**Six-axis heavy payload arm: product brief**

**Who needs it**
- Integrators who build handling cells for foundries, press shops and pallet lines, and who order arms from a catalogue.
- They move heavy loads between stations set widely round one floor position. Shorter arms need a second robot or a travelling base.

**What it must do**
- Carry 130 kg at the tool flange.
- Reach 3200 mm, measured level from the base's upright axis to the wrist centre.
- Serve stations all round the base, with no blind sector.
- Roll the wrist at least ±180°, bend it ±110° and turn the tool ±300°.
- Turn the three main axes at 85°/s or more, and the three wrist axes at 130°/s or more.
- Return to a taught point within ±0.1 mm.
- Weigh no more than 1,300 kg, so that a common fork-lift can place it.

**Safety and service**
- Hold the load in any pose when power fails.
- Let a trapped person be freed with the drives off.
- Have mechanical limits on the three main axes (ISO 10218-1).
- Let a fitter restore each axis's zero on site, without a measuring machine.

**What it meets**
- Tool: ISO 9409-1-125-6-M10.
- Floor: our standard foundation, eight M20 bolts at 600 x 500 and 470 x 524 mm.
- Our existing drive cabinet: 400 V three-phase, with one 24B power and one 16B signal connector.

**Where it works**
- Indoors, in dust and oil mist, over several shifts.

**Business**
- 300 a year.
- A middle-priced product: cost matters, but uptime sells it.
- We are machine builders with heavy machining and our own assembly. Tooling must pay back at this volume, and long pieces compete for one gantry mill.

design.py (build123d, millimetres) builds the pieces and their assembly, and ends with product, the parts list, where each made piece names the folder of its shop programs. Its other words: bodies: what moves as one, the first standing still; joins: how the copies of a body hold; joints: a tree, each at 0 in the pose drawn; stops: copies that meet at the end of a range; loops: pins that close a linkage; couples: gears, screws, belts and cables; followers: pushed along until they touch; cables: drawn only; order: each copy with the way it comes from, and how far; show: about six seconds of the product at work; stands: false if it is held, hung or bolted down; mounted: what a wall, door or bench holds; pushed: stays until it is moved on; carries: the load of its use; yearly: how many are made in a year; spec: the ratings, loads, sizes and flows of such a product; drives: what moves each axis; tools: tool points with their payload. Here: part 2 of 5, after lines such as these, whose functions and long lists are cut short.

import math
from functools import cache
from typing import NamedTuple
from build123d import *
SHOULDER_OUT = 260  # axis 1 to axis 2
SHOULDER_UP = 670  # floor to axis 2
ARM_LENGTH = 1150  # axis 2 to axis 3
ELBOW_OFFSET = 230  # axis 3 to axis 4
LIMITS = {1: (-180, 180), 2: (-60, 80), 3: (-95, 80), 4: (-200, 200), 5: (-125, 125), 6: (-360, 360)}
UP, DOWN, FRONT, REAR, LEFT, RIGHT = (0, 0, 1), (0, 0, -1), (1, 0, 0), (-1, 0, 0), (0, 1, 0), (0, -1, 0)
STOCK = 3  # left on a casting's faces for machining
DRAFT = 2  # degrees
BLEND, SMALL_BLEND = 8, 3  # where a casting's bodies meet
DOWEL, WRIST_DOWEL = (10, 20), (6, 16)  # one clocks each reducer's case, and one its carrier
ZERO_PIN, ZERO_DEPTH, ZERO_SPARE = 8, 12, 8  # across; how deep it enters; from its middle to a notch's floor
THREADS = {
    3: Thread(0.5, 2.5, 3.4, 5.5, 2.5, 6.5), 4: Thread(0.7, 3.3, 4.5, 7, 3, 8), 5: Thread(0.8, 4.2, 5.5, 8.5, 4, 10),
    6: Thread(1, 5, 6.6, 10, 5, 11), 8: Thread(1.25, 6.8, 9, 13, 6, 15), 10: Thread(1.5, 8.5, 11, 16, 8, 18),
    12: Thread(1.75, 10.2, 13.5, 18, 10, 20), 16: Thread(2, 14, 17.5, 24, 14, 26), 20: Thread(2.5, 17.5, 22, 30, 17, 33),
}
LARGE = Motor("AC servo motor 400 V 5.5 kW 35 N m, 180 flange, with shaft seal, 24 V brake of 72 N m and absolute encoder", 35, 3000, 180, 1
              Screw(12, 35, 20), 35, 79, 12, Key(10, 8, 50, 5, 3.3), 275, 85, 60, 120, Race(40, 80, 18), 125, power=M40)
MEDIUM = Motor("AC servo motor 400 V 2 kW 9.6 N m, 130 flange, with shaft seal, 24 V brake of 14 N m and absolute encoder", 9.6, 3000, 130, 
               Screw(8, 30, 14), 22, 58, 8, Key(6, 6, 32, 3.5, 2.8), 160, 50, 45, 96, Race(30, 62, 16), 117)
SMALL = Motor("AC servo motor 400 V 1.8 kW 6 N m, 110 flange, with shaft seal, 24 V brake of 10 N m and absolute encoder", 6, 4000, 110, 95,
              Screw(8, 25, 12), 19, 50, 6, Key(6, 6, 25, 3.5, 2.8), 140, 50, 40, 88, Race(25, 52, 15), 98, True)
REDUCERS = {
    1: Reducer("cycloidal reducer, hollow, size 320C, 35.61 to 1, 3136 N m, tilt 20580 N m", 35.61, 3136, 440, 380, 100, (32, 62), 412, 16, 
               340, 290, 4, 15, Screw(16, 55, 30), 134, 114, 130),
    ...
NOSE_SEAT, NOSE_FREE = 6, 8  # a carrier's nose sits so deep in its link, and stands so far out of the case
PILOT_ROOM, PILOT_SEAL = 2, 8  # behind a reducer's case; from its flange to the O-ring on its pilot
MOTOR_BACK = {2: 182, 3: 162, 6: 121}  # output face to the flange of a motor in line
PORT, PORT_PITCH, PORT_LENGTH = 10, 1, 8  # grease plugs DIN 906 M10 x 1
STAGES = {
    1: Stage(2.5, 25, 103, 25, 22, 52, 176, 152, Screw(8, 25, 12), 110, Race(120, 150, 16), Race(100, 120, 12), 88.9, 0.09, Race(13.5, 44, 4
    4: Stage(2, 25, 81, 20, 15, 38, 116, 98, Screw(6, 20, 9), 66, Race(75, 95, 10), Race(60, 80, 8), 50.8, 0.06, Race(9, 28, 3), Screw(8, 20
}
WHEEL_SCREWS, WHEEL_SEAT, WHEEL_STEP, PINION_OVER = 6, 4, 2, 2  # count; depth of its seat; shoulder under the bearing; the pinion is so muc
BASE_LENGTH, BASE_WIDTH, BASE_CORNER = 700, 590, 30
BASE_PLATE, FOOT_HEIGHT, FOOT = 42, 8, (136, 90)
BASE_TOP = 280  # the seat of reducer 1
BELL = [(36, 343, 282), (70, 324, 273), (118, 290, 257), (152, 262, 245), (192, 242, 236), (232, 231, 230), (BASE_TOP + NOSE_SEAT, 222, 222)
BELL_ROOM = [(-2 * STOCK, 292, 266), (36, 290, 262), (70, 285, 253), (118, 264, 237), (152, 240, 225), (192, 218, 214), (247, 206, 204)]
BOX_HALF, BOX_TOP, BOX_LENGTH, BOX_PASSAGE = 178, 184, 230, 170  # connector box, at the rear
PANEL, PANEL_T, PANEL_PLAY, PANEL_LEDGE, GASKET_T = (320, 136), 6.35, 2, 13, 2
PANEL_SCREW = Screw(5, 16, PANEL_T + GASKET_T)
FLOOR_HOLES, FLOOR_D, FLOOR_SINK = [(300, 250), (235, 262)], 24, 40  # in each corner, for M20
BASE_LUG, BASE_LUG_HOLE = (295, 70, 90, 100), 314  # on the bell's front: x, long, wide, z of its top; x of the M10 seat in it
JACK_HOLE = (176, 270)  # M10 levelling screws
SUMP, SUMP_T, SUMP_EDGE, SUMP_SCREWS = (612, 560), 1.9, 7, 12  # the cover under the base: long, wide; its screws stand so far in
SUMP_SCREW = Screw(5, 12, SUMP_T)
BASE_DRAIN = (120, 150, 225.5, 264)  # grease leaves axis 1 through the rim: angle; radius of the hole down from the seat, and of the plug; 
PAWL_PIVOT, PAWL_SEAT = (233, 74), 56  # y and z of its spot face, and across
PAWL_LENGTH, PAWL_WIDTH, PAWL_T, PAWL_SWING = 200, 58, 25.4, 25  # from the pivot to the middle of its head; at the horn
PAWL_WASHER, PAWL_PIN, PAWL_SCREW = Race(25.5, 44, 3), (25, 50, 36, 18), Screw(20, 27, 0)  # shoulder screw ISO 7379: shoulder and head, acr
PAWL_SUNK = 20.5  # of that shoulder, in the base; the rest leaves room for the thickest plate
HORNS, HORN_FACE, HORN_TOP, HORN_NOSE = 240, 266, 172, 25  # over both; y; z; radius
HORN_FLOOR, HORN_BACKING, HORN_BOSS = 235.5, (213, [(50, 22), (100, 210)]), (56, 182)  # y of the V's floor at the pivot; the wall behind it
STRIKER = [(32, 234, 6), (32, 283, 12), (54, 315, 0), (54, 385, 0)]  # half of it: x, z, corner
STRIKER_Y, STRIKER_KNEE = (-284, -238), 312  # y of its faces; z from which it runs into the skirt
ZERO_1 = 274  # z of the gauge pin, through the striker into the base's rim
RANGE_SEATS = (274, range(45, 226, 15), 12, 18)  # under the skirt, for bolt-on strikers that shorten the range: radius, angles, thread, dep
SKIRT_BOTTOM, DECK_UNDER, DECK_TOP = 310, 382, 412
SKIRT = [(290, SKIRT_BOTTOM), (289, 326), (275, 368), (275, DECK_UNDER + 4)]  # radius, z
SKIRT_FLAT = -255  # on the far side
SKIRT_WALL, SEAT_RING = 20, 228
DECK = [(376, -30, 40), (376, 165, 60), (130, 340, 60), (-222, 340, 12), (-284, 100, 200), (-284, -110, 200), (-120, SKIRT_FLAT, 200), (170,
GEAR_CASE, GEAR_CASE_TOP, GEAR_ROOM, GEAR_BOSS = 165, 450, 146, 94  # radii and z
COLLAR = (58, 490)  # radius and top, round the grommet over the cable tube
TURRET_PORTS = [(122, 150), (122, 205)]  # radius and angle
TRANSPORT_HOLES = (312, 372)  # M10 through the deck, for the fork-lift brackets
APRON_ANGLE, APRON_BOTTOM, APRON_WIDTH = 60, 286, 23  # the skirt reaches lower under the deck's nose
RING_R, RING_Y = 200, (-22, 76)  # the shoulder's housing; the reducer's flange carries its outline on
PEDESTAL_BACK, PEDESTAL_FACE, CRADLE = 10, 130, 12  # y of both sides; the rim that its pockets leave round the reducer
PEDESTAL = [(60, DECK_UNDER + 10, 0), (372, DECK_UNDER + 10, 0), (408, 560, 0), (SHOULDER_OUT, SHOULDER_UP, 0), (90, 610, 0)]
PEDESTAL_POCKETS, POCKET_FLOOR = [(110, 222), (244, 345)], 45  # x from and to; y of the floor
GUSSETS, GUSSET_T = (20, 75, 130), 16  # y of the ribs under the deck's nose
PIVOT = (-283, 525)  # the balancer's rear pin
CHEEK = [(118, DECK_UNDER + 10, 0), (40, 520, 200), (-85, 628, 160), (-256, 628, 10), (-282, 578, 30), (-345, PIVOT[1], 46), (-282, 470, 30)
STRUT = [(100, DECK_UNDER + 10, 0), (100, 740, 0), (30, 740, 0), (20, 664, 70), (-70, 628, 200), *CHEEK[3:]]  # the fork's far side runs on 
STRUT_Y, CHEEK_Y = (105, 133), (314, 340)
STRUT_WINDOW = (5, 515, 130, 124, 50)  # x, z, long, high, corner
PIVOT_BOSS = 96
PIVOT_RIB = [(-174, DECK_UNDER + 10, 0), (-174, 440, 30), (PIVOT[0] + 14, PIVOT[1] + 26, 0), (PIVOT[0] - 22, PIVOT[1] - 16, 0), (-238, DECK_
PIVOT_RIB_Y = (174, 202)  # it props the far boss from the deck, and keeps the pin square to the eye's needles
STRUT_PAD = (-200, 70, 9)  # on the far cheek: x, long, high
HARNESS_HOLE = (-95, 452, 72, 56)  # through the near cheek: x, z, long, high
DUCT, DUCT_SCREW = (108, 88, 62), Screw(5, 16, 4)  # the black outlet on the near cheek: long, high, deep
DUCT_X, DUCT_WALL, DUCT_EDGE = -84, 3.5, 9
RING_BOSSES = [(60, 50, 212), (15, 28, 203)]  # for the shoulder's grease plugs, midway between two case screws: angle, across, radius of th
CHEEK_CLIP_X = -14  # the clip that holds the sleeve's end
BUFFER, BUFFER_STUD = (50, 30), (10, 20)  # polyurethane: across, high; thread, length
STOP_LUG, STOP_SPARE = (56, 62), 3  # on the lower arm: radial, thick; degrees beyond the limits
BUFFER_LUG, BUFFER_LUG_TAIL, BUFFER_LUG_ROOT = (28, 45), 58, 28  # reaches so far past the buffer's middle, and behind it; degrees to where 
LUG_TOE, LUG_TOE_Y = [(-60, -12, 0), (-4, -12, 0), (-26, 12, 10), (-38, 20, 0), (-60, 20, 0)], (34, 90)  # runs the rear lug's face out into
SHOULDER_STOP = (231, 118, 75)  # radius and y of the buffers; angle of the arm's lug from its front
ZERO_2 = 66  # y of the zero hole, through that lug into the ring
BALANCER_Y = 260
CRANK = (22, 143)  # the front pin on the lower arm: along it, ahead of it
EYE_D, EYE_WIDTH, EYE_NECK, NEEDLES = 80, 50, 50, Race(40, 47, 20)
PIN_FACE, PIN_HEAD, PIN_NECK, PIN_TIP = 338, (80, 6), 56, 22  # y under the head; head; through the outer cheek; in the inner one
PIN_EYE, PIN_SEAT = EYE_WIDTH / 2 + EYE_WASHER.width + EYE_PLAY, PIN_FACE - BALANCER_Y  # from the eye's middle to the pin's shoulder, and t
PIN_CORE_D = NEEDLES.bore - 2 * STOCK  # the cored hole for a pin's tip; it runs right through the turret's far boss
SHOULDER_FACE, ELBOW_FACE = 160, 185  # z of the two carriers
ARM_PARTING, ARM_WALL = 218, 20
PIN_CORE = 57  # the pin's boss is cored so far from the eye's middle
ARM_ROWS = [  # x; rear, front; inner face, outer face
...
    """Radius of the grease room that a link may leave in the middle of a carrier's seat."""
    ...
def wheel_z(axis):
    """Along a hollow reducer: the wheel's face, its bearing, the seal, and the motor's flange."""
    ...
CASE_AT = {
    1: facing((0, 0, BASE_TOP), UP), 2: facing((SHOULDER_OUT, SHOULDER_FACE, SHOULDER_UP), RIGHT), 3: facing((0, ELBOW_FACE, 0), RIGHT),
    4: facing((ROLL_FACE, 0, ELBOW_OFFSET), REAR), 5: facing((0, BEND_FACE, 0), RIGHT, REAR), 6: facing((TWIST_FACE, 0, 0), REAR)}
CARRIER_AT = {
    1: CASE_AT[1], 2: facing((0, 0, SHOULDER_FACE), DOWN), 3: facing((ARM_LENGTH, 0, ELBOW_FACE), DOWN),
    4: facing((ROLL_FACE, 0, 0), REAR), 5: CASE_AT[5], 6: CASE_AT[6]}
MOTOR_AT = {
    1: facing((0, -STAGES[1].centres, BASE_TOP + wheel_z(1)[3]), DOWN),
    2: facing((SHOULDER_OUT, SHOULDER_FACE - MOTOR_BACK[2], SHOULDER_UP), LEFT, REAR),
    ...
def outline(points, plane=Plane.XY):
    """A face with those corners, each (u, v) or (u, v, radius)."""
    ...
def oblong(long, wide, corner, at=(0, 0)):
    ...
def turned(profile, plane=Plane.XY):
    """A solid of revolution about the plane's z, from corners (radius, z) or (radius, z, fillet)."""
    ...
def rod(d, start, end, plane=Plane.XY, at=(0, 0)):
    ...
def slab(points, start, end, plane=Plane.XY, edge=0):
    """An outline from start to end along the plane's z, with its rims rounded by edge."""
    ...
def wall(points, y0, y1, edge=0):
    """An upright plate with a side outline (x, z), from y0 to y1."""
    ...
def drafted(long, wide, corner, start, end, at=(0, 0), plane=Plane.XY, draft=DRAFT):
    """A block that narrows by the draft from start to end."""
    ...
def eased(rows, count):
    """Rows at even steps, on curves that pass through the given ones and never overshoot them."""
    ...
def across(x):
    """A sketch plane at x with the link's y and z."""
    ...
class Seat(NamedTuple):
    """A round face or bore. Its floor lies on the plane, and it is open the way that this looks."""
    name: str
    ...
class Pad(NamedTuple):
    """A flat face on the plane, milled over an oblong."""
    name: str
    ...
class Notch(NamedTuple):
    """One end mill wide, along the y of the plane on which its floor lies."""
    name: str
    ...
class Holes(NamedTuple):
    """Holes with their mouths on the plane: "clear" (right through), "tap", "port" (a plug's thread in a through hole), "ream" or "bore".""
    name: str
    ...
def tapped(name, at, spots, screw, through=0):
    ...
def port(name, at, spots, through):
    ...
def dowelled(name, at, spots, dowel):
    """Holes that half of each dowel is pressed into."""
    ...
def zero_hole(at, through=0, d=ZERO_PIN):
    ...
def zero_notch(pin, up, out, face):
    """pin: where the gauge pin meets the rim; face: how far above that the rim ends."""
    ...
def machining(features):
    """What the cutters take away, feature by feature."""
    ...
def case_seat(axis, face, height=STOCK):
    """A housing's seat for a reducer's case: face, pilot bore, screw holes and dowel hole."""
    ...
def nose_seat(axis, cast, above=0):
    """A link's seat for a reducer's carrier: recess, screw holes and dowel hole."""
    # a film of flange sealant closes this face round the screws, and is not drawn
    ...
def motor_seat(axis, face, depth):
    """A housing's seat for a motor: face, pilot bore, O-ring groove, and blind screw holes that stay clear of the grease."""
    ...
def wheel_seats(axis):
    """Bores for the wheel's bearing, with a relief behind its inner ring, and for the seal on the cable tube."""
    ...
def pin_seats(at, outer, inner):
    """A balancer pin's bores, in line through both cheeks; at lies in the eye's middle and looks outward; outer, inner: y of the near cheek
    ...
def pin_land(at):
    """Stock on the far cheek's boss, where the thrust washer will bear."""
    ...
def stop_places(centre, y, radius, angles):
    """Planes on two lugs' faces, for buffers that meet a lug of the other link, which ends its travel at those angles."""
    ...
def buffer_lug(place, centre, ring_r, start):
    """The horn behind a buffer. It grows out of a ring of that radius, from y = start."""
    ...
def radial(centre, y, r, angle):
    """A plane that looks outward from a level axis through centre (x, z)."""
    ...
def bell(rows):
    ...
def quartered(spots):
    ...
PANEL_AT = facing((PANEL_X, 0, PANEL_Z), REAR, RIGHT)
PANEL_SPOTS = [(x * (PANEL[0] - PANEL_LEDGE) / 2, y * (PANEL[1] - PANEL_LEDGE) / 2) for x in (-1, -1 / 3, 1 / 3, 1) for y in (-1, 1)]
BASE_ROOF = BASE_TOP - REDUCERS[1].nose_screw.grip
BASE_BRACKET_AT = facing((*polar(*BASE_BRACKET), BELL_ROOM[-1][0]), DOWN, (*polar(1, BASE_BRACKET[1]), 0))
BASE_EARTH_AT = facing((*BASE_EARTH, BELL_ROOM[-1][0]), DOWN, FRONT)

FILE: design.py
FEET = corners(BASE_LENGTH - FOOT[0] - 4, BASE_WIDTH - FOOT[1] - 4)
SUMP_AT = facing((0, 0, FOOT_HEIGHT), DOWN)
SUMP_SPOTS = [(x + math.copysign((SUMP[0] - SUMP[1]) / 2, x), y) for x, y in circle(SUMP[1] - 2 * SUMP_EDGE, SUMP_SCREWS)]
PAWL_AT = facing((0, *PAWL_PIVOT), LEFT, UP)
DRAIN_AT = facing((*polar(BASE_DRAIN[2], BASE_DRAIN[0]), BASE_DRAIN[3]), (*polar(1, BASE_DRAIN[0]), 0), UP)


def both_sides(half):
    """An outline from its corners on +x."""
    return [*half, *((-x, *rest) for x, *rest in half[::-1])]


def horns():
    """A block on the far side."""
    more = 2 * (HORN_TOP - BASE_PLATE) * math.tan(math.radians(DRAFT))
    block = drafted(HORNS + more, HORN_FACE / 2 + more, 12, BASE_PLATE, HORN_TOP, (0, 0.75 * HORN_FACE))
    return block.fillet(4, block.edges().group_by(Axis.Z)[-1])


def pawl_room():
    """The V between the horns, in which the pawl swings."""
    lean, r, low, top = math.radians(PAWL_SWING), PAWL_WIDTH / 2, PAWL_PIVOT[1] - PAWL_WIDTH / 2, HORN_TOP + 0.5
    heel, nose = (r / math.cos(lean) + (z - PAWL_PIVOT[1]) * math.tan(lean) for z in (low, top))
    room = wall(both_sides([(heel, low, r - 0.5), (nose, top, HORN_NOSE), (HORNS, top, 0), (HORNS, BASE_TOP, 0)]), 0, BASE_WIDTH)
    return room.split(facing((0, HORN_FLOOR, PAWL_PIVOT[1]), (0, *polar(1, DRAFT))))


@cache
def base_outside():
    with BuildPart() as base:
        plate = drafted(BASE_LENGTH, BASE_WIDTH, BASE_CORNER, FOOT_HEIGHT, BASE_PLATE)
        add(plate.fillet(6, plate.edges().group_by(Axis.Z)[-1]))
        add([drafted(*FOOT, BASE_CORNER, FOOT_HEIGHT, -STOCK, foot) for foot in FEET])
        add(bell([*BELL[:-1], (BELL[-1][0] + STOCK, *BELL[-1][1:])]))
        fillet(base.edges(Select.NEW), BLEND)
        box = drafted(BOX_LENGTH, 2 * BOX_HALF, 14, FOOT_HEIGHT, BOX_TOP, ((BOX_LENGTH - BASE_LENGTH) / 2 - 1, 0))
        add(box.fillet(10, box.edges().group_by(Axis.Z)[-1]))
        fillet(base.edges(Select.NEW), BLEND)
        lug = drafted(*BASE_LUG[1:3], 10, BASE_PLATE, BASE_LUG[3], (BASE_LUG[0], 0))
        add([lug.fillet(4, lug.edges().group_by(Axis.Z)[-1]), horns()])
        add(pawl_room(), mode=Mode.SUBTRACT)
    return base.part


@cache
def base_hollow():
    """The bell's inside, which the pattern forms."""
    with BuildPart() as hollow:
        add(bell(BELL_ROOM))
        fillet(hollow.edges().group_by(Axis.Z)[-1], 12)
        add([wall(both_sides(HORN_BACKING[1]), HORN_BACKING[0], BASE_WIDTH), rod(HORN_BOSS[0], HORN_BOSS[1] - PAWL_PIVOT[0], 0, PAWL_AT)], mode=Mode.SUBTRACT)
    return hollow.part


@cache
def base_pockets():
    """The connector box's recess and passage, and the hole for the cable tube."""
    passage = slab(oblong(PANEL[0] - 2 * PANEL_LEDGE, PANEL[1] - 2 * PANEL_LEDGE, 8), -BOX_PASSAGE, 1, PANEL_AT)
    recess = slab(oblong(PANEL[0] + 2 * PANEL_PLAY, PANEL[1] + 2 * PANEL_PLAY, 8), 0, 60, PANEL_AT)
    top, bore = REDUCERS[1].nose / 2 - STOCK, STAGES[1].seal.bore / 2 - STOCK
    well = turned([(0, BASE_ROOF - 10), (bore, BASE_ROOF - 10), (bore, BASE_TOP + STOCK), (top, BASE_TOP + STOCK), (top + 1, BASE_TOP + 20), (0, BASE_TOP + 20)])
    return passage.fuse(recess), well


BASE_CUTS = [
    Pad("Feet", facing((0, 0, 0), DOWN), (FOOT[0] + 10, FOOT[1] + 10), spots=FEET, open=True),
    Seat("Rim", ahead(CARRIER_AT[1], NOSE_SEAT), 2 * BELL[-1][1] + 6, STOCK, REDUCERS[1].nose - 2 * STOCK),
    *nose_seat(1, STAGES[1].seal.bore - 2 * STOCK, STOCK),
    Seat("Seat of the cable tube", ahead(CARRIER_AT[1], BASE_ROOF - BASE_TOP - STOCK - 1), STAGES[1].seal.bore, BASE_TOP - BASE_ROOF + STOCK + 1,
         STAGES[1].seal.bore - 2 * STOCK, BASE_TOP - BASE_ROOF + STOCK + 1),
    zero_notch((0, -BELL[-1][1], ZERO_1), UP, RIGHT, BELL[-1][0] - ZERO_1),
    Seat("Face for the pawl's washer", PAWL_AT, PAWL_SEAT, STOCK + 1), Seat("Seat of the pawl's screw", ahead(PAWL_AT, -PAWL_SUNK), PAWL_PIN[0], PAWL_SUNK, mouth=PAWL_SUNK),
    tapped("Pawl screw", ahead(PAWL_AT, -PAWL_SUNK), [(0, 0)], PAWL_SCREW, PAWL_PIVOT[0] - PAWL_SUNK - HORN_BOSS[1]),
    Holes("Floor holes", facing((0, 0, BASE_PLATE - 2), UP), quartered(FLOOR_HOLES), "clear", FLOOR_D, BASE_PLATE + STOCK, FLOOR_SINK, 2)]
BASE_JIG = [
    Holes("Levelling screws", facing((0, 0, BASE_PLATE), UP), quartered([JACK_HOLE]), "tap", 10, BASE_PLATE - FOOT_HEIGHT, through=BASE_PLATE - FOOT_HEIGHT),
    tapped("Panel screws", PANEL_AT, PANEL_SPOTS, PANEL_SCREW), tapped("Cover screws", SUMP_AT, SUMP_SPOTS, SUMP_SCREW),
    Holes("Seat in the front lug", facing((BASE_LUG_HOLE, 0, BASE_LUG[3]), UP), [(0, 0)], "tap", 10, 16),
    tapped("Bracket screws", BASE_BRACKET_AT, circle(BRACKET_PITCH, 2, 90), BRACKET_SCREW), tapped("Earth screw", BASE_EARTH_AT, [(0, 0)], BOND_SCREW),
    port("Grease drain of axis 1", DRAIN_AT, [(0, 0)], BASE_DRAIN[2] - BASE_DRAIN[1]),
    Holes("Way to the drain", ahead(CARRIER_AT[1], STOCK), [polar(BASE_DRAIN[1], BASE_DRAIN[0])], "clear", PORT + 2, BASE_TOP + STOCK - BASE_DRAIN[3] + PORT / 2)]


def make_base():
    with BuildPart() as base:
        add(base_outside())
        add([base_hollow(), *base_pockets()], mode=Mode.SUBTRACT)
        add(machining(BASE_CUTS + BASE_JIG), mode=Mode.SUBTRACT)
    return base.part


# ================================================================ turret
SHOULDER = (SHOULDER_OUT, SHOULDER_UP)
PIVOT_AT = facing((PIVOT[0], BALANCER_Y, PIVOT[1]), LEFT, UP)
DUCT_AT = facing((DUCT_X, CHEEK_Y[1], HARNESS_HOLE[1]), LEFT)
DUCT_SPOTS = corners(DUCT[0] - 2 * DUCT_EDGE, DUCT[1] - 2 * DUCT_EDGE)
RING_PORTS = [radial(SHOULDER, SHOULDER_FACE - REDUCERS[2].length + 1, top, angle) for angle, _, top in RING_BOSSES]
SHOULDER_STOPS = stop_places(SHOULDER, SHOULDER_STOP[1], SHOULDER_STOP[0], (SHOULDER_STOP[2] - LIMITS[2][1] - STOP_SPARE, SHOULDER_STOP[2] - LIMITS[2][0] + STOP_SPARE))
COLLAR_AT, ZERO_2_AT = facing((0, 0, COLLAR[1]), UP), radial(SHOULDER, ZERO_2, RING_R, SHOULDER_STOP[2])
CHEEK_CLIP_AT = facing((CHEEK_CLIP_X, CHEEK_Y[1], HARNESS_HOLE[1] + CLIP_REACH), LEFT, UP)


@cache
def turret_outside():
    _, _, seal, _ = wheel_z(1)
    boss_top, motor = BASE_TOP + seal + STAGES[1].seal.width + 6, MOTOR_AT[1].origin
    with BuildPart() as turret:
        add(turned([(0, SKIRT_BOTTOM), *SKIRT, (0, SKIRT[-1][1])]))
        split(bisect_by=side(SKIRT_FLAT + 1), keep=Keep.BOTTOM)
        add(slab(DECK, DECK_UNDER, DECK_TOP, edge=5))
        apron = outline([(SKIRT[0][0] - APRON_WIDTH, APRON_BOTTOM, 4), (SKIRT[0][0] - 1, APRON_BOTTOM, 4), (SKIRT[0][0] - 1, SKIRT_BOTTOM + 8), (SKIRT[0][0] - APRON_WIDTH, SKIRT_BOTTOM + 8)], Plane.XZ)
        add(Solid.revolve(apron.rotate(Axis.Z, -APRON_ANGLE / 2), APRON_ANGLE, Axis.Z))
        outer, inner = STRIKER_Y
        add(wall(both_sides(STRIKER), outer - 1, inner) & slab([(outer, 0), (0, 0), (0, DECK_TOP), (SKIRT_FLAT + 8, DECK_TOP), (outer, STRIKER_KNEE, 40)], -HORNS, HORNS, Plane.YZ))
        for y in GUSSETS:
            foot = math.sqrt(SKIRT[0][0] ** 2 - (y + GUSSET_T) ** 2) - 2
            add(wall([(foot - 30, SKIRT_BOTTOM + 12), (foot, SKIRT_BOTTOM + 12), (DECK[0][0] - 22, DECK_UNDER + 3), (foot - 30, DECK_UNDER + 3)], y - GUSSET_T / 2, y + GUSSET_T / 2))
        # the case over the spur stage, and the seat of motor 1
        add(turned([(0, DECK_TOP - 5), (GEAR_CASE + 2, DECK_TOP - 5), (GEAR_CASE, GEAR_CASE_TOP, 10), (GEAR_BOSS + 2, GEAR_CASE_TOP, 4), (GEAR_BOSS, boss_top, 5), (0, boss_top)]))
        fillet(turret.edges(Select.NEW), BLEND)
        add(turned([(0, boss_top - 1), (COLLAR[0], boss_top - 1), (COLLAR[0] - 1, COLLAR[1], 3), (0, COLLAR[1])]))
        fillet(turret.edges(Select.NEW), SMALL_BLEND)
        add(slab(oblong(LARGE.square + 2, LARGE.square + 2, 22, (motor.X, motor.Y)), DECK_TOP - 4, motor.Z + STOCK))
        fillet(turret.edges(Select.NEW), SMALL_BLEND)
        # the shoulder on its pedestal
        add(turned([(0, -RING_Y[1] - STOCK), (RING_R, -RING_Y[1] - STOCK), (RING_R, STOCK - RING_Y[0], 5), (0, STOCK - RING_Y[0])], facing((SHOULDER_OUT, 0, SHOULDER_UP), RIGHT)))
        add(wall(PEDESTAL, PEDESTAL_BACK, PEDESTAL_FACE, 6))
        add([rod(d, -30, 0, place) for (_, d, _), place in zip(RING_BOSSES, RING_PORTS)])
        add([buffer_lug(place, SHOULDER, RING_R, BUFFER_LUG_ROOT) for place in SHOULDER_STOPS])
        toe = [(SHOULDER_STOPS[1].from_local_coords((x, 0, z)), r) for x, z, r in LUG_TOE]
        add(wall([(p.X, p.Z, r) for p, r in toe], *LUG_TOE_Y, 4))
        # the balancer's fork
        add(wall(STRUT, *STRUT_Y, 5))
        add(wall(PIVOT_RIB, *PIVOT_RIB_Y, 5))
        fillet(turret.edges(Select.NEW), SMALL_BLEND)
        add(wall(CHEEK, *CHEEK_Y, 5))
        fillet(turret.edges(Select.NEW), SMALL_BLEND)
        add(wall(oblong(STRUT_PAD[1], 2 * STRUT_PAD[2], 4, (STRUT_PAD[0], CHEEK[3][1])), STRUT_Y[0] + 2, STRUT_Y[1] - 2, 2))
        add(rod(PIN_HEAD[0] + 4, CHEEK_Y[0] + 2 - BALANCER_Y, CHEEK_Y[1] + 1 - BALANCER_Y, PIVOT_AT))
        inner = STRUT_Y[1] - 6 - BALANCER_Y
        add(turned([(0, inner), (PIVOT_BOSS / 2 - 8, inner), (PIVOT_BOSS / 2 - 12, -PIN_EYE - 1, 3), (0, -PIN_EYE - 1)], PIVOT_AT))
        add(pin_land(PIVOT_AT))
    return turret.part


def grommet_key(g):
    return oblong(4 * GROMMET_KEY, g.key, 2, (GROMMET_KEY - g.hole / 2, 0))


@cache
def turret_rooms():
    r1, r2, s, motor = REDUCERS[1], REDUCERS[2], STAGES[1], MOTOR_AT[1].origin
    seat, roof, hole = r1.flange[1] - STOCK, wheel_z(1)[1] + 2, s.seal.bore / 2 + STOCK
    low, under = SKIRT_BOTTOM - BASE_TOP - 1, DECK_UNDER - BASE_TOP + 3
    rim, neck, throat = SKIRT[-1][0] - SKIRT_WALL, COLLAR[1] - BASE_TOP - TURRET_GROMMET.length - STOCK, TURRET_GROMMET.hole / 2 - STOCK
    gears = turned([(0, low), (SEAT_RING + 4, low), (SEAT_RING + 4, seat), (r1.pilot / 2 - STOCK, seat), (r1.pilot / 2 - STOCK, r1.length + 4, 4),
                    (GEAR_ROOM + 2, r1.length + 4, 4), (GEAR_ROOM, roof, 6), (hole, roof), (hole, neck), (throat, neck), (throat, 250), (0, 250)], CASE_AT[1])
    gears = gears.fuse(slab(grommet_key(TURRET_GROMMET), neck - 1, 250, CASE_AT[1]))
    channel = turned([(SEAT_RING, low), (rim + 8, low), (rim, under, 10), (SEAT_RING + 2, under, 10)], CASE_AT[1])
    channel = channel.split(side(SKIRT_FLAT + SKIRT_WALL), keep=Keep.BOTTOM)
    deep = motor.Z - BASE_TOP - r1.length - 1
    pinion = turned([(0, -10), (LARGE.pilot / 2 - STOCK, -10), (LARGE.pilot / 2 - STOCK, 50), (40, 64), (40, deep, 6), (0, deep)], MOTOR_AT[1])
    recess, pilot = r2.d / 2 + 3 - STOCK, r2.pilot / 2 - STOCK
    shoulder = turned([(0, 0), (recess, 0), (recess, r2.flange[1] - STOCK), (pilot, r2.flange[1] - STOCK), (pilot, r2.length + 4, 4),
                       (LARGE.pilot / 2 - STOCK, r2.length + 4), (LARGE.pilot / 2 - STOCK, MOTOR_BACK[2] + 8), (0, MOTOR_BACK[2] + 8)], CASE_AT[2])
    pockets = [wall(oblong(b - a, 160, 14, ((a + b) / 2, DECK_TOP + 84)), POCKET_FLOOR, PEDESTAL_FACE + 10).cut(rod(2 * (RING_R + CRADLE), -50, 200, CASE_AT[2]), rod(2 * GEAR_CASE + 10, 0, GEAR_CASE_TOP + 6))
               for a, b in PEDESTAL_POCKETS]
    window = wall(oblong(*STRUT_WINDOW[2:], STRUT_WINDOW[:2]), STRUT_Y[0] - 1, STRUT_Y[1] + 1)
    harness = wall(oblong(*HARNESS_HOLE[2:], HARNESS_HOLE[3] / 2 - 1, HARNESS_HOLE[:2]), CHEEK_Y[0] - 1, CHEEK_Y[1] + 1)
    pivot = rod(PIN_CORE_D, STRUT_Y[0] - 1 - BALANCER_Y, 0, PIVOT_AT)
    return [gears, channel, pinion, shoulder, pivot, *pockets, window, harness]


TURRET_CUTS = [
    *case_seat(1, 2 * SEAT_RING + 8), *wheel_seats(1),
    Seat("Shoulder for the grommet's lip", back(COLLAR_AT, -TURRET_GROMMET.length), TURRET_GROMMET.flange, STOCK + 1, TURRET_GROMMET.hole - 2 * STOCK),
    Seat("Seat of the grommet", back(COLLAR_AT, 1), TURRET_GROMMET.hole, TURRET_GROMMET.length + 1, TURRET_GROMMET.hole - 2 * STOCK),
    *motor_seat(1, (LARGE.square + 8, LARGE.square + 8), 8),
    *case_seat(2, REDUCERS[2].d + 6, SHOULDER_STOP[1] + BUFFER_LUG[0] - RING_Y[1]),
    zero_notch(ZERO_2_AT.origin, LEFT, ZERO_2_AT.z_dir, RING_Y[1] - ZERO_2),
    *motor_seat(2, 2 * RING_R + 4, MOTOR_BACK[2] - REDUCERS[2].length - 3),
    *pin_seats(PIVOT_AT, CHEEK_Y[1] + 1, CHEEK_Y[0]),
    tapped("Duct screws", DUCT_AT, DUCT_SPOTS, DUCT_SCREW), tapped("Clip screw", CHEEK_CLIP_AT, [(0, 0)], CLAMP_SCREW, CHEEK_Y[1] - CHEEK_Y[0]),
    Holes("Seats for range stops", facing((0, 0, SKIRT_BOTTOM), DOWN), [polar(RANGE_SEATS[0], -angle) for angle in RANGE_SEATS[1]], "tap", *RANGE_SEATS[2:])]
TURRET_JIG = [
    Holes("Transport seats", facing((0, 0, DECK_TOP), UP), corners(*TRANSPORT_HOLES), "tap", 10, 20, through=DECK_TOP - DECK_UNDER),
    port("Grease ports of axis 1", facing((0, 0, GEAR_CASE_TOP), UP), [polar(*spot) for spot in TURRET_PORTS], 23),
    *(port("Grease port of axis 2", place, [(0, 0)], top - REDUCERS[2].pilot / 2 + 8) for (_, _, top), place in zip(RING_BOSSES, RING_PORTS)),
    *(Holes("Buffer stud", place, [(0, 0)], "tap", BUFFER_STUD[0], BUFFER_STUD[1] + 3) for place in SHOULDER_STOPS)]
TURRET_GAUGE = [zero_hole(facing((0, STRIKER_Y[0], ZERO_1), RIGHT), STRIKER_Y[1] - STRIKER_Y[0])]


def make_turret():
    with BuildPart() as turret:
        add(turret_outside())
        add(turret_rooms(), mode=Mode.SUBTRACT)
        add(machining(TURRET_CUTS + TURRET_JIG + TURRET_GAUGE), mode=Mode.SUBTRACT)
    return turret.part


# ================================================================ lower arm
CRANK_AT = facing((*CRANK, BALANCER_Y), UP)
ELBOW_AT = facing((ARM_LENGTH, 0, 0), UP)
SHOULDER_LUG = facing((*polar(SHOULDER_STOP[0], 90 - SHOULDER_STOP[2]), 0), UP, (*polar(1, 90 - SHOULDER_STOP[2]), 0))
ELBOW_LUG = facing((ARM_LENGTH - ELBOW_STOP[0], 0, 0), UP)
LUG_ROOTS, LUG_TIPS = (ARM_ROWS[2][3], ARM_ROWS[6][3]), (ZERO_2 - ZERO_PIN - 2, ELBOW_STOP[1] - BUFFER[0] / 2 - 3)  # z of both stop lugs


def arm_section(row, less=0):
    """Corners of the arm's section, with draft both ways from the parting; less: of the room inside so thick a wall."""
    rear, front, inner, outer = (v + way * less for v, way in zip(row[1:], (1, -1, 1, -1)))
    low, high = (abs(z - ARM_PARTING) * math.tan(math.radians(ARM_DRAFT)) for z in (inner, outer))
    r0, r1 = (r - less / 2 for r in ARM_CORNERS)
    return [(rear, ARM_PARTING), (rear + low, inner, r0), (front - low, inner, r0), (front, ARM_PARTING), (front - high, outer, r1), (rear + high, outer, r1)]


def beam(rows, less=0):
    return Solid.make_loft([outline(arm_section(row, less), across(row[0])).outer_wire() for row in rows])


def arm_slot(points, start):
    """The walls of that outline, from y = start forward, are rounded into its floor and roof."""
    slot = slab(points, SLOT_Z[0] - 2, SLOT_Z[1])
    for level, radius in zip((0, -1), SLOT_ROUND):
        slot = slot.fillet(radius, slot.edges().group_by(Axis.Z)[level].filter_by(lambda edge: edge.center().Y > start))
    return slot

@cache
def arm_outside():
    with BuildPart() as arm:
        add(beam(eased(ARM_ROWS, ARM_SECTIONS)))
        # the hood round the balancer's eye
        half = [(CRANK[1], ARM_ROWS[0][3]), *arm_section(ARM_ROWS[0])[2:5], (CRANK[1], ARM_ROWS[0][4])]
        add(Solid.revolve(outline(half, across(CRANK[0])), 180, Axis((*CRANK, 0), UP)))
        add([arm_slot(SLOT, SLOT[3][1]), arm_slot(HOOD_MOUTH, HOOD_MOUTH[0][1]), slab(EAR_BACK, BALANCER_Y, SLOT_Z[1] + 50)], mode=Mode.SUBTRACT)
        add(turned([(*p, 6 * (0 < k < len(HUB) - 1)) for k, p in enumerate(HUB)]))
        add(turned([(r, z - STOCK * (k < 2), 5 * (2 < k < 5)) for k, (r, z) in enumerate(HEAD)], ELBOW_AT))
        fillet(arm.edges(Select.NEW), SMALL_BLEND)
        add(turned([(0, SLOT_Z[0] - 5), (EYE_D / 2 + 4, SLOT_Z[0] - 5), (EYE_D / 2, BALANCER_Y - PIN_EYE - 1, 3), (0, BALANCER_Y - PIN_EYE - 1)], facing((*CRANK, 0), UP)))
        add(pin_land(CRANK_AT))
        add(drafted(ARM_PAD[2], ARM_PAD[2], 8, ARM_PAD[3] - 12, ARM_PAD[3], ARM_PAD[:2], draft=20))
        add([drafted(CLAMP_PLATE[0] + 6, 44, 12, z - 22, z + STOCK, (x, CLAMP_Y)) for x, z in CLAMPS])
        # lugs for the stops
        for lug, root, tip in zip((SHOULDER_LUG, ELBOW_LUG), LUG_ROOTS, LUG_TIPS):
            add(drafted(STOP_LUG[0], STOP_LUG[1] + 2, 6, root + 10, tip, plane=lug, draft=DRAFT / 2))
            fillet(arm.edges(Select.NEW), SMALL_BLEND + 2)
    return arm.part


@cache
def arm_room():
    """The hollow between the bulkhead and the head, with its windows."""
    along = (Vector(SLOT[3][:2]) - Vector(SLOT[2][:2])).normalized()
    end, haunch = Plane(SLOT[2][:2], x_dir=Vector(UP).cross(along), z_dir=along), BULKHEAD + 2 * BULKHEAD_HAUNCH
    floor, roof = ARM_ROWS[2][3] + ARM_WALL, ARM_ROWS[2][4] - ARM_WALL
    bulkhead = [(-300, floor - BULKHEAD_HAUNCH), (haunch, floor - BULKHEAD_HAUNCH), (BULKHEAD, floor + BULKHEAD_HAUNCH, 20),
                (BULKHEAD, roof - BULKHEAD_HAUNCH, 20), (haunch, roof + BULKHEAD_HAUNCH), (-300, roof + BULKHEAD_HAUNCH)]
    with BuildPart() as room:
        add(beam(eased(ARM_ROWS, ARM_SECTIONS)[1:-1], ARM_WALL))
        add([slab(bulkhead, -100, 500, end), rod(2 * HUB[1][0] + 20, 100, SLOT_Z[0] - 2), rod(2 * (HEAD_RECESS + ARM_WALL + 2), 0, 400, ELBOW_AT)], mode=Mode.SUBTRACT)
        add([slab(oblong(*LUG_BACKING[:2], 20), 0, root + ARM_WALL + LUG_BACKING[2], lug) for lug, root in zip((SHOULDER_LUG, ELBOW_LUG), LUG_ROOTS)], mode=Mode.SUBTRACT)
        add([slab(oblong(*ARM_WINDOW, ARM_WINDOW[1] / 2 - 1, at), ARM_ROWS[0][3] - 20, ARM_PARTING) for at in ARM_WINDOWS])
        add(rod(NOSE_HOLE[2], -ARM_ROWS[0][2] - 10, -CRANK[1], Plane.XZ, NOSE_HOLE[:2]))
    return room.part


@cache
def arm_hollows():
    """The recesses for both carriers, the one over the screws of axis 3, and the cored hole for the balancer's pin."""
    dish = {k: [(0, -4), (nose_relief(r) - 2, -4), (nose_relief(r), STOCK), (r.nose / 2 - STOCK - 1, STOCK), (r.nose / 2 - STOCK, NOSE_SEAT + STOCK)] for k, r in REDUCERS.items()}
    case = HUB[2][0] + 2
    return [turned([*dish[2], (case, NOSE_SEAT + STOCK), (case + 1, 30), (0, 30)], CARRIER_AT[2]),
            turned([*dish[3][:-1], (dish[3][-1][0] + 1, 30), (0, 30)], CARRIER_AT[3]),
            turned([(0, HEAD_FLOOR), (HEAD_RECESS, HEAD_FLOOR, 2), (HEAD_RECESS + 4, HEAD[-1][1] + 30), (0, HEAD[-1][1] + 30)], ELBOW_AT),
            turned([(0, -PIN_CORE), (PIN_CORE_D / 2, -PIN_CORE, 8), (PIN_CORE_D / 2, 0), (0, 0)], CRANK_AT)]


ARM_CUTS = [
    Seat("Rim at axis 2", ahead(CARRIER_AT[2], NOSE_SEAT), 2 * HUB[2][0] + 1, STOCK, REDUCERS[2].nose - 2 * STOCK - 2),
    *nose_seat(2, 2 * nose_relief(REDUCERS[2]) - 4),
    Seat("Rim at axis 3", ahead(CARRIER_AT[3], NOSE_SEAT), 2 * HEAD[1][0] + 8, STOCK, REDUCERS[3].nose - 2 * STOCK - 2),
    *nose_seat(3, 2 * nose_relief(REDUCERS[3]) - 4, HEAD_FLOOR - ELBOW_FACE - REDUCERS[3].nose_screw.grip),
    *pin_seats(CRANK_AT, ARM_ROWS[1][4] + 2, SLOT_Z[1]),
    zero_hole(facing(SHOULDER_LUG.from_local_coords((STOP_LUG[0] / 2, 0, ZERO_2)), SHOULDER_LUG.x_dir, UP), STOP_LUG[0]), zero_hole(back(ELBOW_LUG, LUG_TIPS[1])),
    *(f for x, z in CLAMPS for f in (Pad("Harness pad", facing((x, CLAMP_Y, z), UP), (CLAMP_PLATE[0] + 14, 52)),
                                      tapped("Clamp screws", facing((x, CLAMP_Y, z), UP), circle(CLAMP_PITCH, 2, 0), CLAMP_SCREW))),
    tapped("Earth screw", facing((CLAMPS[0][0], CLAMP_Y, CLAMPS[0][1]), UP), [(0, 0)], BOND_SCREW)]
ARM_JIG = [port("Grease ports of axis 2", facing((0, 0, HUB[-1][1]), UP), circle(ARM_PORT_CIRCLE, 2, -60), HUB[-1][1] - SHOULDER_FACE),
           port("Grease ports of axis 3", ahead(ELBOW_AT, HEAD_FLOOR), circle(ARM_PORT_CIRCLE, 2, -60), HEAD_FLOOR - ELBOW_FACE)]


def make_lower_arm():
    with BuildPart() as arm:
        add(arm_outside())
        add([arm_room(), *arm_hollows()], mode=Mode.SUBTRACT)
        add(machining(ARM_CUTS + ARM_JIG), mode=Mode.SUBTRACT)
    return arm.part


# ================================================================ elbow housing
ELBOW_STOPS = stop_places((0, 0), ELBOW_STOP[1], ELBOW_STOP[0], (LIMITS[3][0] - 90 - STOP_SPARE, LIMITS[3][1] - 90 + STOP_SPARE))
BRACKET_PAD = facing(BRACKET_AT, LEFT)
FLAG_PAD = facing((FLAG_FACE, 0, 0), FRONT)
FLAG_LUG_AT = (0, FLAG_FOOT[1] - 4 + FLAG_LUG[1] / 2)
FLAG_SPOTS, FLAG_DOWEL_SPOTS = ([(way * apart / 2, z) for way in (1, -1)] for apart, z in (FLAG_SCREWS, FLAG_DOWELS))
ROLL_PORTS = [ahead(facing((ROLL_FACE - wheel_z(4)[0] - WHEEL_SEAT, 0, ELBOW_OFFSET), way), top) for way, _, top in ROLL_BOSSES]


@cache
def elbow_outside():
    seat, motor = MOTOR_AT[3].origin.Y, MOTOR_AT[4]
    with BuildPart() as elbow:
        add(turned([(r, h + STOCK * (1 if h > 40 else -1 if h == 0 else 0), 12 * (k == 2)) for k, (r, h) in enumerate(BARREL)], facing((0, seat, 0), LEFT)))
        add(wall(SIDE_WALL, *SIDE_Y, 5))
        fillet(elbow.edges(Select.NEW), SMALL_BLEND)
        add(Solid.make_loft([outline(oblong(x1 - x0, SIDE_Y[1] - 4 - edge, 10, ((x0 + x1) / 2, (SIDE_Y[1] - 4 + edge) / 2)), Plane.XY.offset(z)).outer_wire() for z, x0, x1, edge in FRONT_WEB]))
        add(turned([(r, z - STOCK * (k < 2), 5 * (1 < k < 8)) for k, (r, z) in enumerate(ROLL_CASE)], CASE_AT[4]))
        # motor 4 stands in a notch of the cowl, on a lobe of the gear case
        size = MEDIUM.square + 2 * MOTOR_CLEAR
        add(slab(oblong(size + 40, size + 12, 12, (20, 0)), -100, -STOCK, motor), mode=Mode.SUBTRACT)
        add(slab(oblong(MEDIUM.square + 4, MEDIUM.square + 4, 20), -STOCK, wheel_z(4)[3] - ROLL_CASE[0][1] - 14, motor))
        add([rod(USER_BOSS[0], -USER_BOSS[1] - STOCK, -SIDE_Y[0] - 4, Plane.XZ, spot) for spot in USER_BOSSES])
        fillet(elbow.edges(Select.NEW), SMALL_BLEND)
        add(slab(oblong(BRACKET[0], 32, 8), -14, STOCK, BRACKET_PAD))
        add(slab(oblong(*FLAG_LUG[:2], 4, FLAG_LUG_AT), -FLAG_LUG[2], STOCK, FLAG_PAD))
        add([rod(d, -45, 0, place) for (_, d, _), place in zip(ROLL_BOSSES, ROLL_PORTS)])
        add([buffer_lug(place, (0, 0), BARREL[2][0], seat + BARREL[2][1]) for place in ELBOW_STOPS])
        add(wall(oblong(ZERO_EAR[0], 3 * ZERO_EAR[0], ZERO_EAR[0] / 2 - 1, (0, ZERO_EAR[0] - ELBOW_STOP[0])), ZERO_EAR[1], SIDE_Y[1], 3))
    return elbow.part


@cache
def elbow_rooms():
    r3, r4, s = REDUCERS[3], REDUCERS[4], STAGES[4]
    pilot, motor = r3.pilot / 2 - STOCK, LARGE.pilot / 2 - STOCK
    recess, seat = BARREL[3][0] + 1 - STOCK, r3.flange[1] - STOCK
    barrel = turned([(0, 0), (recess, 0), (recess, seat), (pilot, seat), (pilot, r3.length + 4, 4), (motor, r3.length + 4), (motor, 170), (0, 170)], CASE_AT[3])
    pilot, roof, hole = r4.pilot / 2 - STOCK, wheel_z(4)[1] + 2, s.seal.bore / 2 + STOCK
    gears = turned([(0, 30), (pilot, 30), (pilot, r4.length + 4, 3), (ROLL_ROOM, r4.length + 4, 3), (ROLL_ROOM, roof, 4), (hole, roof), (hole, 185), (0, 185)], CASE_AT[4])
    deep = wheel_z(4)[3] - r4.length + 1
    pinion = turned([(0, -10), (MEDIUM.pilot / 2 - STOCK, -10), (MEDIUM.pilot / 2 - STOCK, 9), (33, 24), (33, deep, 4), (0, deep)], MOTOR_AT[4])
    window = slab(oblong(*WEB_WINDOW[2:], WEB_WINDOW[2] / 2 - 1, WEB_WINDOW[:2]), BARREL[3][0] - 4, 280, Plane.YZ).cut(rod(2 * BARREL[3][0] + 6, 0, 200, CASE_AT[3]))
    return [barrel, gears, pinion, window]


ELBOW_CUTS = [
    *case_seat(3, 2 * BARREL[3][0] + 2, ELBOW_STOP[1] + BUFFER_LUG[0] - ELBOW_FACE + REDUCERS[3].flange[1]),
    *motor_seat(3, 2 * BARREL[1][0] + 6, MOTOR_BACK[3] - REDUCERS[3].length - 3),
    *case_seat(4, 2 * ROLL_CASE[1][0] + 4), *wheel_seats(4),
    Pad("Face for the zero pointer", FLAG_PAD, (FLAG_LUG[0] + 8, FLAG_LUG[1] + 8), spots=[FLAG_LUG_AT], open=True),
    tapped("Pointer screws", FLAG_PAD, FLAG_SPOTS, FLAG_SCREW), dowelled("Pointer dowels", FLAG_PAD, FLAG_DOWEL_SPOTS, WRIST_DOWEL),
    *motor_seat(4, (MEDIUM.square + 10, MEDIUM.square + 10), 6),
    zero_hole(facing((0, SIDE_Y[1], -ELBOW_STOP[0]), LEFT), SIDE_Y[1] - ZERO_EAR[1] + 1),
    Pad("Bracket pad", BRACKET_PAD, (BRACKET[0] + 3, 38)),
    Holes("Bracket screws", BRACKET_PAD, circle(BRACKET_PITCH, 2, 0), "tap", BRACKET_SCREW.m, BRACKET_SCREW.tapped, through=BRACKET_AT[1] - SIDE_Y[0]),
    Holes("Dress pack seats", facing((0, USER_BOSS[1], 0), LEFT), [(x, -z) for x, z in USER_BOSSES], "tap", 10, 18, USER_BOSS[0] + 2, STOCK, USER_BOSS[1] - SIDE_Y[0])]
ELBOW_PORT = facing((0, ELBOW_FACE - REDUCERS[3].length + PILOT_ROOM, -BARREL[2][0] - 0.5), DOWN)  # opens behind the reducer's case
ELBOW_JIG = [
    *(port("Grease port of axis 4", place, [(0, 0)], top - ROLL_ROOM + 2) for (_, _, top), place in zip(ROLL_BOSSES, ROLL_PORTS)), port("Grease port of axis 3", ELBOW_PORT, [(0, 0)], 32),
    *(Holes("Buffer stud", place, [(0, 0)], "tap", BUFFER_STUD[0], BUFFER_STUD[1] + 3) for place in ELBOW_STOPS)]


def make_elbow_housing():
    with BuildPart() as elbow:
        add(elbow_outside())
        add(elbow_rooms(), mode=Mode.SUBTRACT)
        add(machining(ELBOW_CUTS + ELBOW_JIG), mode=Mode.SUBTRACT)
    return elbow.part


# ================================================================ forearm tube
ALONG = facing((0, 0, 0), FRONT)
ROOT_AT, TIP_AT = back(ALONG, TUBE_FROM), ahead(ALONG, TUBE_TO)
TUBE_BOSS_AT = facing((TUBE_BOSS[0], 0, -TUBE_BOSS[2]), DOWN)


def stocked(profile):
    """The tube's profile with stock on both ends."""
    return [(r, x + STOCK * ((x == TUBE_TO) - (x == TUBE_FROM)), *rest) for r, x, *rest in profile]


@cache
def tube_outside():
    blends = (0, 6, 60, 200, 2000, 300, 60, 6, 0)
    with BuildPart() as tube:
        add(turned(stocked([(0, TUBE_FROM), *((*p, r) for p, r in zip(TUBE, blends)), (0, TUBE_TO)]), ALONG))
        add(turned([(0, -40), (TUBE_BOSS[1] / 2 + 6, -40), (TUBE_BOSS[1] / 2 - 3, 0, 3), (0, 0)], TUBE_BOSS_AT))
        fillet(tube.edges(Select.NEW), BLEND)
    return tube.part


@cache
def tube_room():
    return turned([(0, TUBE_FROM - 10), (TUBE_BORE[0][0], TUBE_FROM - 10), *TUBE_BORE[1:-1], (TUBE_BORE[-1][0], TUBE_TO + 10), (0, TUBE_TO + 10)], ALONG)


@cache
def tube_pockets():
    """Cast into both flares, open outward, with draft from the flange; stock is left for the washers' seats."""
    floor, pockets = TUBE_FLANGE + NOTCH[0] / 2, []
    for at, d, long in zip((ROOT_AT, TIP_AT), (ROOT_CIRCLE, TIP_CIRCLE), TUBE_FLARES):
        more = long * math.tan(math.radians(DRAFT / 2))
        ends = [outline(oblong(2 * TUBE_POCKET + 2 * k, TUBE_POCKET + 2 * k, TUBE_POCKET / 2 + k - 0.5, ((d + TUBE_POCKET) / 2, 0)), Plane.XY.offset(-z)) for k, z in ((0, floor), (more, floor + long))]
        pocket = Solid.make_loft([end.outer_wire() for end in ends], True)
        pockets += [Location(at) * Rot(0, 0, 360 * (k + 0.5) / TUBE_SCREWS) * pocket for k in range(TUBE_SCREWS)]
    return pockets


def tube_end(name, at, d, bore, screws):
    """A flat face, two dowel holes that place it, and the screws' holes with their seats."""
    spots, notches = circle(screws, TUBE_SCREWS), []
    for spot in spots:
        hole = ahead(at, -TUBE_FLANGE - NOTCH[0] / 2).from_local_coords(spot)
        way = max((UP, DOWN, LEFT, RIGHT), key=lambda way: round(hole.dot(Vector(way))))
        floor = hole - Vector(way) * (TUBE_POCKET / 2 + 0.5)
        notches.append(Notch(f"{name} seat", facing(floor, way), d / 2 - floor.dot(Vector(way))))
    return [Seat(f"{name} face", at, d + 4, STOCK, 2 * bore), Holes(f"{name} dowels", at, circle(screws, 2, 0), "ream", DOWEL[0], DOWEL[1] / 2 + 1),
            *notches, Holes(f"{name} screws", at, spots, "clear", THREADS[ROOT_SCREW.m].clear, TUBE_FLANGE)]


TUBE_CUTS = [*tube_end("Root", ROOT_AT, 2 * TUBE[0][0], TUBE_BORE[0][0], ROOT_CIRCLE), *tube_end("Tip", TIP_AT, 2 * TUBE[-1][0], TUBE_BORE[-1][0], TIP_CIRCLE)]
TUBE_JIG = [Holes("Dress pack seat", TUBE_BOSS_AT, [(0, 0)], "tap", 8, 16)]


def make_forearm_tube():
    with BuildPart() as tube:
        add(tube_outside())
        add([tube_room(), *tube_pockets()], mode=Mode.SUBTRACT)
        add(machining(TUBE_CUTS + TUBE_JIG), mode=Mode.SUBTRACT)
    return tube.part


# ================================================================ wrist housing and belt cover
NECK_AT = back(ALONG, NECK_FROM)
CHEEK_FACE = (CHEEK_R - CHEEK_REAR + 16, 2 * CHEEK_R + 12), STOCK, [((CHEEK_R + CHEEK_REAR) / 2, 0)], True
COVER_AT = facing((0, COVER_FACE, 0), RIGHT)
SEAT_AT = facing((-BELT_CENTRES, MOTOR_SEAT, 0), RIGHT)
ENTRY_AT, RECESS_AT = facing((WINDOW[0], WINDOW_BOSS[2], WINDOW[1]), LEFT), ahead(NECK_AT, -GROMMET_RECESS[1])


def cheek_outline(less=0, plane=Plane.XY):
    """Round at the wrist centre, square with round corners behind motor 5."""
    r, half, rear, corner = CHEEK_R - less, CHEEK_HALF - less, CHEEK_REAR + less, CHEEK_CORNER - less
    knee = MOTOR_OPENING[1] + 60
    slope = math.degrees(math.asin(r / math.hypot(knee, half)) - math.atan2(half, -knee))
    nose, ease = polar(r, 90 + slope), corner * (1 - math.sqrt(0.5))
    edges = [Edge.make_three_point_arc(nose, (r, 0), (nose[0], -nose[1])), Edge.make_line((rear, half - corner), (rear, corner - half))]
    for s in (1, -1):
        edges += [Edge.make_line((nose[0], s * nose[1]), (knee, s * half)), Edge.make_line((knee, s * half), (rear + corner, s * half)),
                  Edge.make_three_point_arc((rear + corner, s * half), (rear + ease, s * (half - ease)), (rear, s * (half - corner)))]
    face = Face(Wire(edges))
    return plane * (face if face.normal_at().Z > 0 else -face)


COVER_SPOTS = [*(polar(CHEEK_R - CHEEK_RIM / 2, a) for a in (-90, -30, 30, 90)), (CHEEK_REAR + CHEEK_RIM / 2, 0),
               *((x, s * (CHEEK_HALF - CHEEK_RIM / 2)) for x in (MOTOR_OPENING[1] + 50, CHEEK_REAR + CHEEK_CORNER + 30) for s in (1, -1))]


def wrist_box(rows, less=0):
    return Solid.make_loft([outline(oblong(left - right - 2 * less, 2 * (half - less), corner - less, ((left + right) / 2, 0)), across(x)).outer_wire()
                            for x, right, left, half, corner in rows])


@cache
def wrist_outside():
    with BuildPart() as wrist:
        add(wrist_box(eased(WRIST_ROWS, 14)))
        fillet(wrist.faces().sort_by(Axis.X)[-1].edges(), WRIST_EDGE)
        add(turned([(0, NECK_FROM - STOCK), (NECK_FLANGE[0], NECK_FROM - STOCK), (NECK_FLANGE[0], NECK_FROM + NECK_FLANGE[1], 3), (0, NECK_FROM + NECK_FLANGE[1])], ALONG))
        fillet(wrist.edges(Select.NEW), SMALL_BLEND)
        cheek = Solid.extrude(cheek_outline(0, side(CHEEK_INNER)), (0, COVER_FACE - STOCK - CHEEK_INNER, 0))
        add(cheek.fillet(5, cheek.faces().sort_by(Axis.Y)[-1].edges()))
        fillet(wrist.edges(Select.NEW), BLEND)
        x, y, half = WRIST_ROWS[-1][0] - 0.5, CHEEK_INNER - 0.5, WRIST_ROWS[-1][3] - 0.5
        near, far = CHEEK_ROOT + 2 * WRIST_EDGE, -3 * WRIST_EDGE
        add(slab([(x, y, CHEEK_ROOT), (x + near, y), (x + near, y + far), (x + far, y + far), (x + far, y + near), (x, y + near)], -half, half, edge=WRIST_EDGE))
        add(rod(WINDOW_BOSS[0], -ENTRY.length, STOCK, ENTRY_AT))
    return wrist.part


@cache
def wrist_rooms():
    r = REDUCERS[5]
    neck = NECK_BORE + WRIST_WALL
    rows = eased([*((NECK_FROM + x, -neck, neck, neck, neck - 4) for x in (-12, 20)), *WRIST_ROWS[1:-1], (WRIST_ROWS[-1][0] - WRIST_WALL, *WRIST_ROWS[-1][1:])], 14)
    inside = wrist_box(rows, WRIST_WALL).cut(rod(WINDOW_BOSS[0], -ENTRY.length, 0, ENTRY_AT))
    window = rod(ENTRY.hole - 2 * STOCK, -40, 10, ENTRY_AT)
    opening = wall(oblong(MOTOR_OPENING[1] - MOTOR_OPENING[0], 2 * MOTOR_OPENING[2], 6, (sum(MOTOR_OPENING[:2]) / 2, 0)), COVER_FACE, WRIST_ROWS[-1][1] + 30)
    half, ends = CHEEK_HALF - CHEEK_RIM, ((CHEEK_REAR + CHEEK_RIM, CHEEK_CORNER - CHEEK_RIM), (CELL_FROM - WRIST_WALL, PLATE[2]))
    plate = wall([(x, half, corner) for x, corner in ends] + [(x, -half, corner) for x, corner in ends[::-1]], COVER_FACE - 2 * STOCK, MOTOR_SEAT - STOCK)
    boss, rim, floor = RETAINER[0] / 2 + 3, CHEEK_R - CHEEK_RIM, r.length + 14
    relief = turned([(boss, floor, SMALL_BLEND), (rim, floor, SMALL_BLEND), (rim, 140), (boss, 140)], CASE_AT[5])
    cell = Solid.extrude(cheek_outline(CELL_WALL, side(CHEEK_INNER - WRIST_WALL)), (0, COVER_FACE - CHEEK_INNER + 2 * WRIST_WALL, 0))
    cell = cell.cut(rod(2 * CHEEK_R, 0, 140, CASE_AT[5])).split(across(CELL_FROM))
    cell = cell.fillet(CELL_ROUND, cell.edges()).fuse(rod(CELL_CORE[1], -WRIST_WALL - 1, 2 * STOCK, COVER_AT, (CELL_CORE[0], 0)),
                                                      rod(CELL_VENT[1], MOTOR_OPENING[1] - 1, CELL_FROM + 1, Plane.YZ, (CELL_VENT[0], 0)))
    recess, pilot, hole = r.d / 2 + 2 - STOCK, r.pilot / 2 - STOCK, INPUT_SEAL.d / 2 - STOCK
    reducer = turned([(0, 0), (recess, 0), (recess, r.flange[1] - STOCK), (pilot, r.flange[1] - STOCK), (pilot, r.length + 2), (0, r.length + 2)], CASE_AT[5])
    return [inside, window, opening, cell, plate, relief, reducer, rod(2 * hole, 60, 120, CASE_AT[5])]


INPUT_SEAT = ahead(COVER_AT, -INPUT_BEARING.width)
INPUT_STEP = BEND_FACE - COVER_FACE - INPUT_BEARING.width
WRIST_CUTS = [
    Seat("Flange face", NECK_AT, 2 * NECK_FLANGE[0] + 4, STOCK, 2 * NECK_BORE + 1),
    tapped("Flange screws", NECK_AT, circle(TIP_CIRCLE, TUBE_SCREWS), TIP_SCREW, NECK_FLANGE[1]),
    dowelled("Dowels", NECK_AT, circle(TIP_CIRCLE, 2, 0), DOWEL),
    Seat("Recess for the grommet's flange", RECESS_AT, *GROMMET_RECESS, 2 * NECK_BORE),
    Seat("Seat of the tube's grommet", ahead(RECESS_AT, -TUBE_GROMMET.length - 1), TUBE_GROMMET.hole, TUBE_GROMMET.length + 1, 2 * NECK_BORE, TUBE_GROMMET.length + 1),
    Seat("Face for the cable entry", ENTRY_AT, WINDOW_BOSS[0] + 4, STOCK, ENTRY.hole - 2 * STOCK),
    Seat("Seat of the cable entry", ahead(ENTRY_AT, -ENTRY.length - 1), ENTRY.hole, ENTRY.length + 1, ENTRY.hole - 2 * STOCK, ENTRY.length + 1),
    *case_seat(5, REDUCERS[5].d + 4, REDUCERS[5].flange[1] + CHEEK_INNER - BEND_FACE),
    Pad("Cover face", COVER_AT, *CHEEK_FACE),
    Pad("Seat of the motor plate", SEAT_AT, (PLATE[0] + 2 * PLATE_SLIDE + 1, PLATE[1] + 1)),
    Seat("Bearing seat", INPUT_SEAT, INPUT_BEARING.d, INPUT_BEARING.width, INPUT_SEAL.d - 2 * STOCK, INPUT_BEARING.width),
    Seat("Seal seat", ahead(CASE_AT[5], REDUCERS[5].length + 1), INPUT_SEAL.d, INPUT_STEP - REDUCERS[5].length - 1, INPUT_SEAL.d - 2 * STOCK),
    tapped("Cover screws", COVER_AT, COVER_SPOTS, COVER_SCREW),
    tapped("Retainer screws", COVER_AT, circle(RETAINER_CIRCLE, 3, 0), RETAINER_SCREW),
    tapped("Plate screws", SEAT_AT, corners(*PLATE_SLOTS), PLATE_SCREW)]
WRIST_JIG = [port("Grease port of axis 5", ahead(facing((0, BEND_FACE - REDUCERS[5].length + 3, 0), way), CHEEK_R), [(0, 0)], 29) for way in (FRONT, DOWN)]


def make_wrist_housing():
    with BuildPart() as wrist:
        add(wrist_outside())
        add(wrist_rooms(), mode=Mode.SUBTRACT)
        add(machining(WRIST_CUTS + WRIST_JIG), mode=Mode.SUBTRACT)
    return wrist.part


def dome(less, start, end, edge):
    """The cover's dome, inside its lip by less."""
    solid = Solid.make_loft([cheek_outline(less + k, Plane.XY.offset(z)).outer_wire() for k, z in ((0, start), (4, end))], True)
    return solid.fillet(edge, solid.faces().sort_by(Axis.Z)[-1].edges())


@cache
def cover_hollow():
    return dome(CHEEK_RIM + COVER_WALL, -STOCK - 1, COVER_HEIGHT - COVER_WALL, 9)


@cache
def cover_casting():
    with BuildPart() as cover:
        add(Solid.make_loft([cheek_outline(k, Plane.XY.offset(z)).outer_wire() for k, z in ((0, -STOCK), (0.5, COVER_LIP))], True))
        add(dome(CHEEK_RIM, 1, COVER_HEIGHT, 14))
        add(cover_hollow(), mode=Mode.SUBTRACT)
    return cover.part


COVER_CUTS = [Pad("Joint face", facing((0, 0, 0), DOWN), *CHEEK_FACE),
              Holes("Screw holes", facing((0, 0, 0), DOWN), COVER_SPOTS, "clear", THREADS[COVER_SCREW.m].clear, COVER_LIP)]


def make_belt_cover():
    with BuildPart() as cover:
        add(cover_casting())
        add(machining(COVER_CUTS), mode=Mode.SUBTRACT)
    return cover.part


# ================================================================ wrist body
ZERO_5 = facing((0, BEND_FACE - 2, -REDUCERS[5].case_circle / 2), RIGHT)


@cache
def body_outside():
    r, seat = REDUCERS[6], MOTOR_AT[6].origin.X
    front, rim = TWIST_FACE - r.flange[1] + STOCK, BEND_FACE - NOSE_SEAT - STOCK
    with BuildPart() as body:
        add(turned([(0, seat - STOCK), (BODY_R - 3, seat - STOCK, 4), (BODY_R - 3, front - 34, 20), (BODY_R, front - 26, 10), (BODY_R, front), (0, front)], ALONG))
        add(turned([(0, -BODY_INNER), (BODY_DISC, -BODY_INNER, 3), (BODY_DISC, -rim), (0, -rim)], facing((0, 0, 0), RIGHT)))
        add(wall([(0, BODY_DISC - 4, 0), (0, 4 - BODY_DISC, 0), (seat + 10, 14 - BODY_DISC, 100), (front - 32, -30, 10), (front - 32, 30, 10), (seat + 10, BODY_DISC - 14, 100)], BEND_FACE - 3, BODY_INNER - 1, 4))
        add(wall(oblong(40, 2 * BODY_DISC - 40, 8, (seat + 22, 0)), BODY_INNER - 6, BODY_INNER + 30))
        add(wall(oblong(BODY_EAR, 2 * BODY_EAR, BODY_EAR / 2 - 1, (0, ZERO_5.origin.Z + BODY_EAR / 2)), ZERO_5.origin.Y, BODY_INNER - 4))
    return body.part


@cache
def body_rooms():
    r, pilot = REDUCERS[6], REDUCERS[6].pilot / 2 - STOCK
    hole, end = SMALL.pilot / 2 - STOCK, MOTOR_BACK[6] - BODY_END
    gears = turned([(0, 30), (pilot, 30), (pilot, r.length + 3, 2), (BODY_ROOM, r.length + 3), (BODY_ROOM - 2, end - 4, 6), (hole, end), (hole, MOTOR_BACK[6] + 5), (0, MOTOR_BACK[6] + 5)], CASE_AT[6])
    nose, relief = REDUCERS[5].nose / 2 - STOCK, nose_relief(REDUCERS[5])
    return [gears, turned([(0, -3), (relief - 2, -3), (relief, STOCK), (nose, STOCK), (nose, 20), (0, 20)], CARRIER_AT[5])]


BODY_SEAT = back(MOTOR_AT[6], 0)
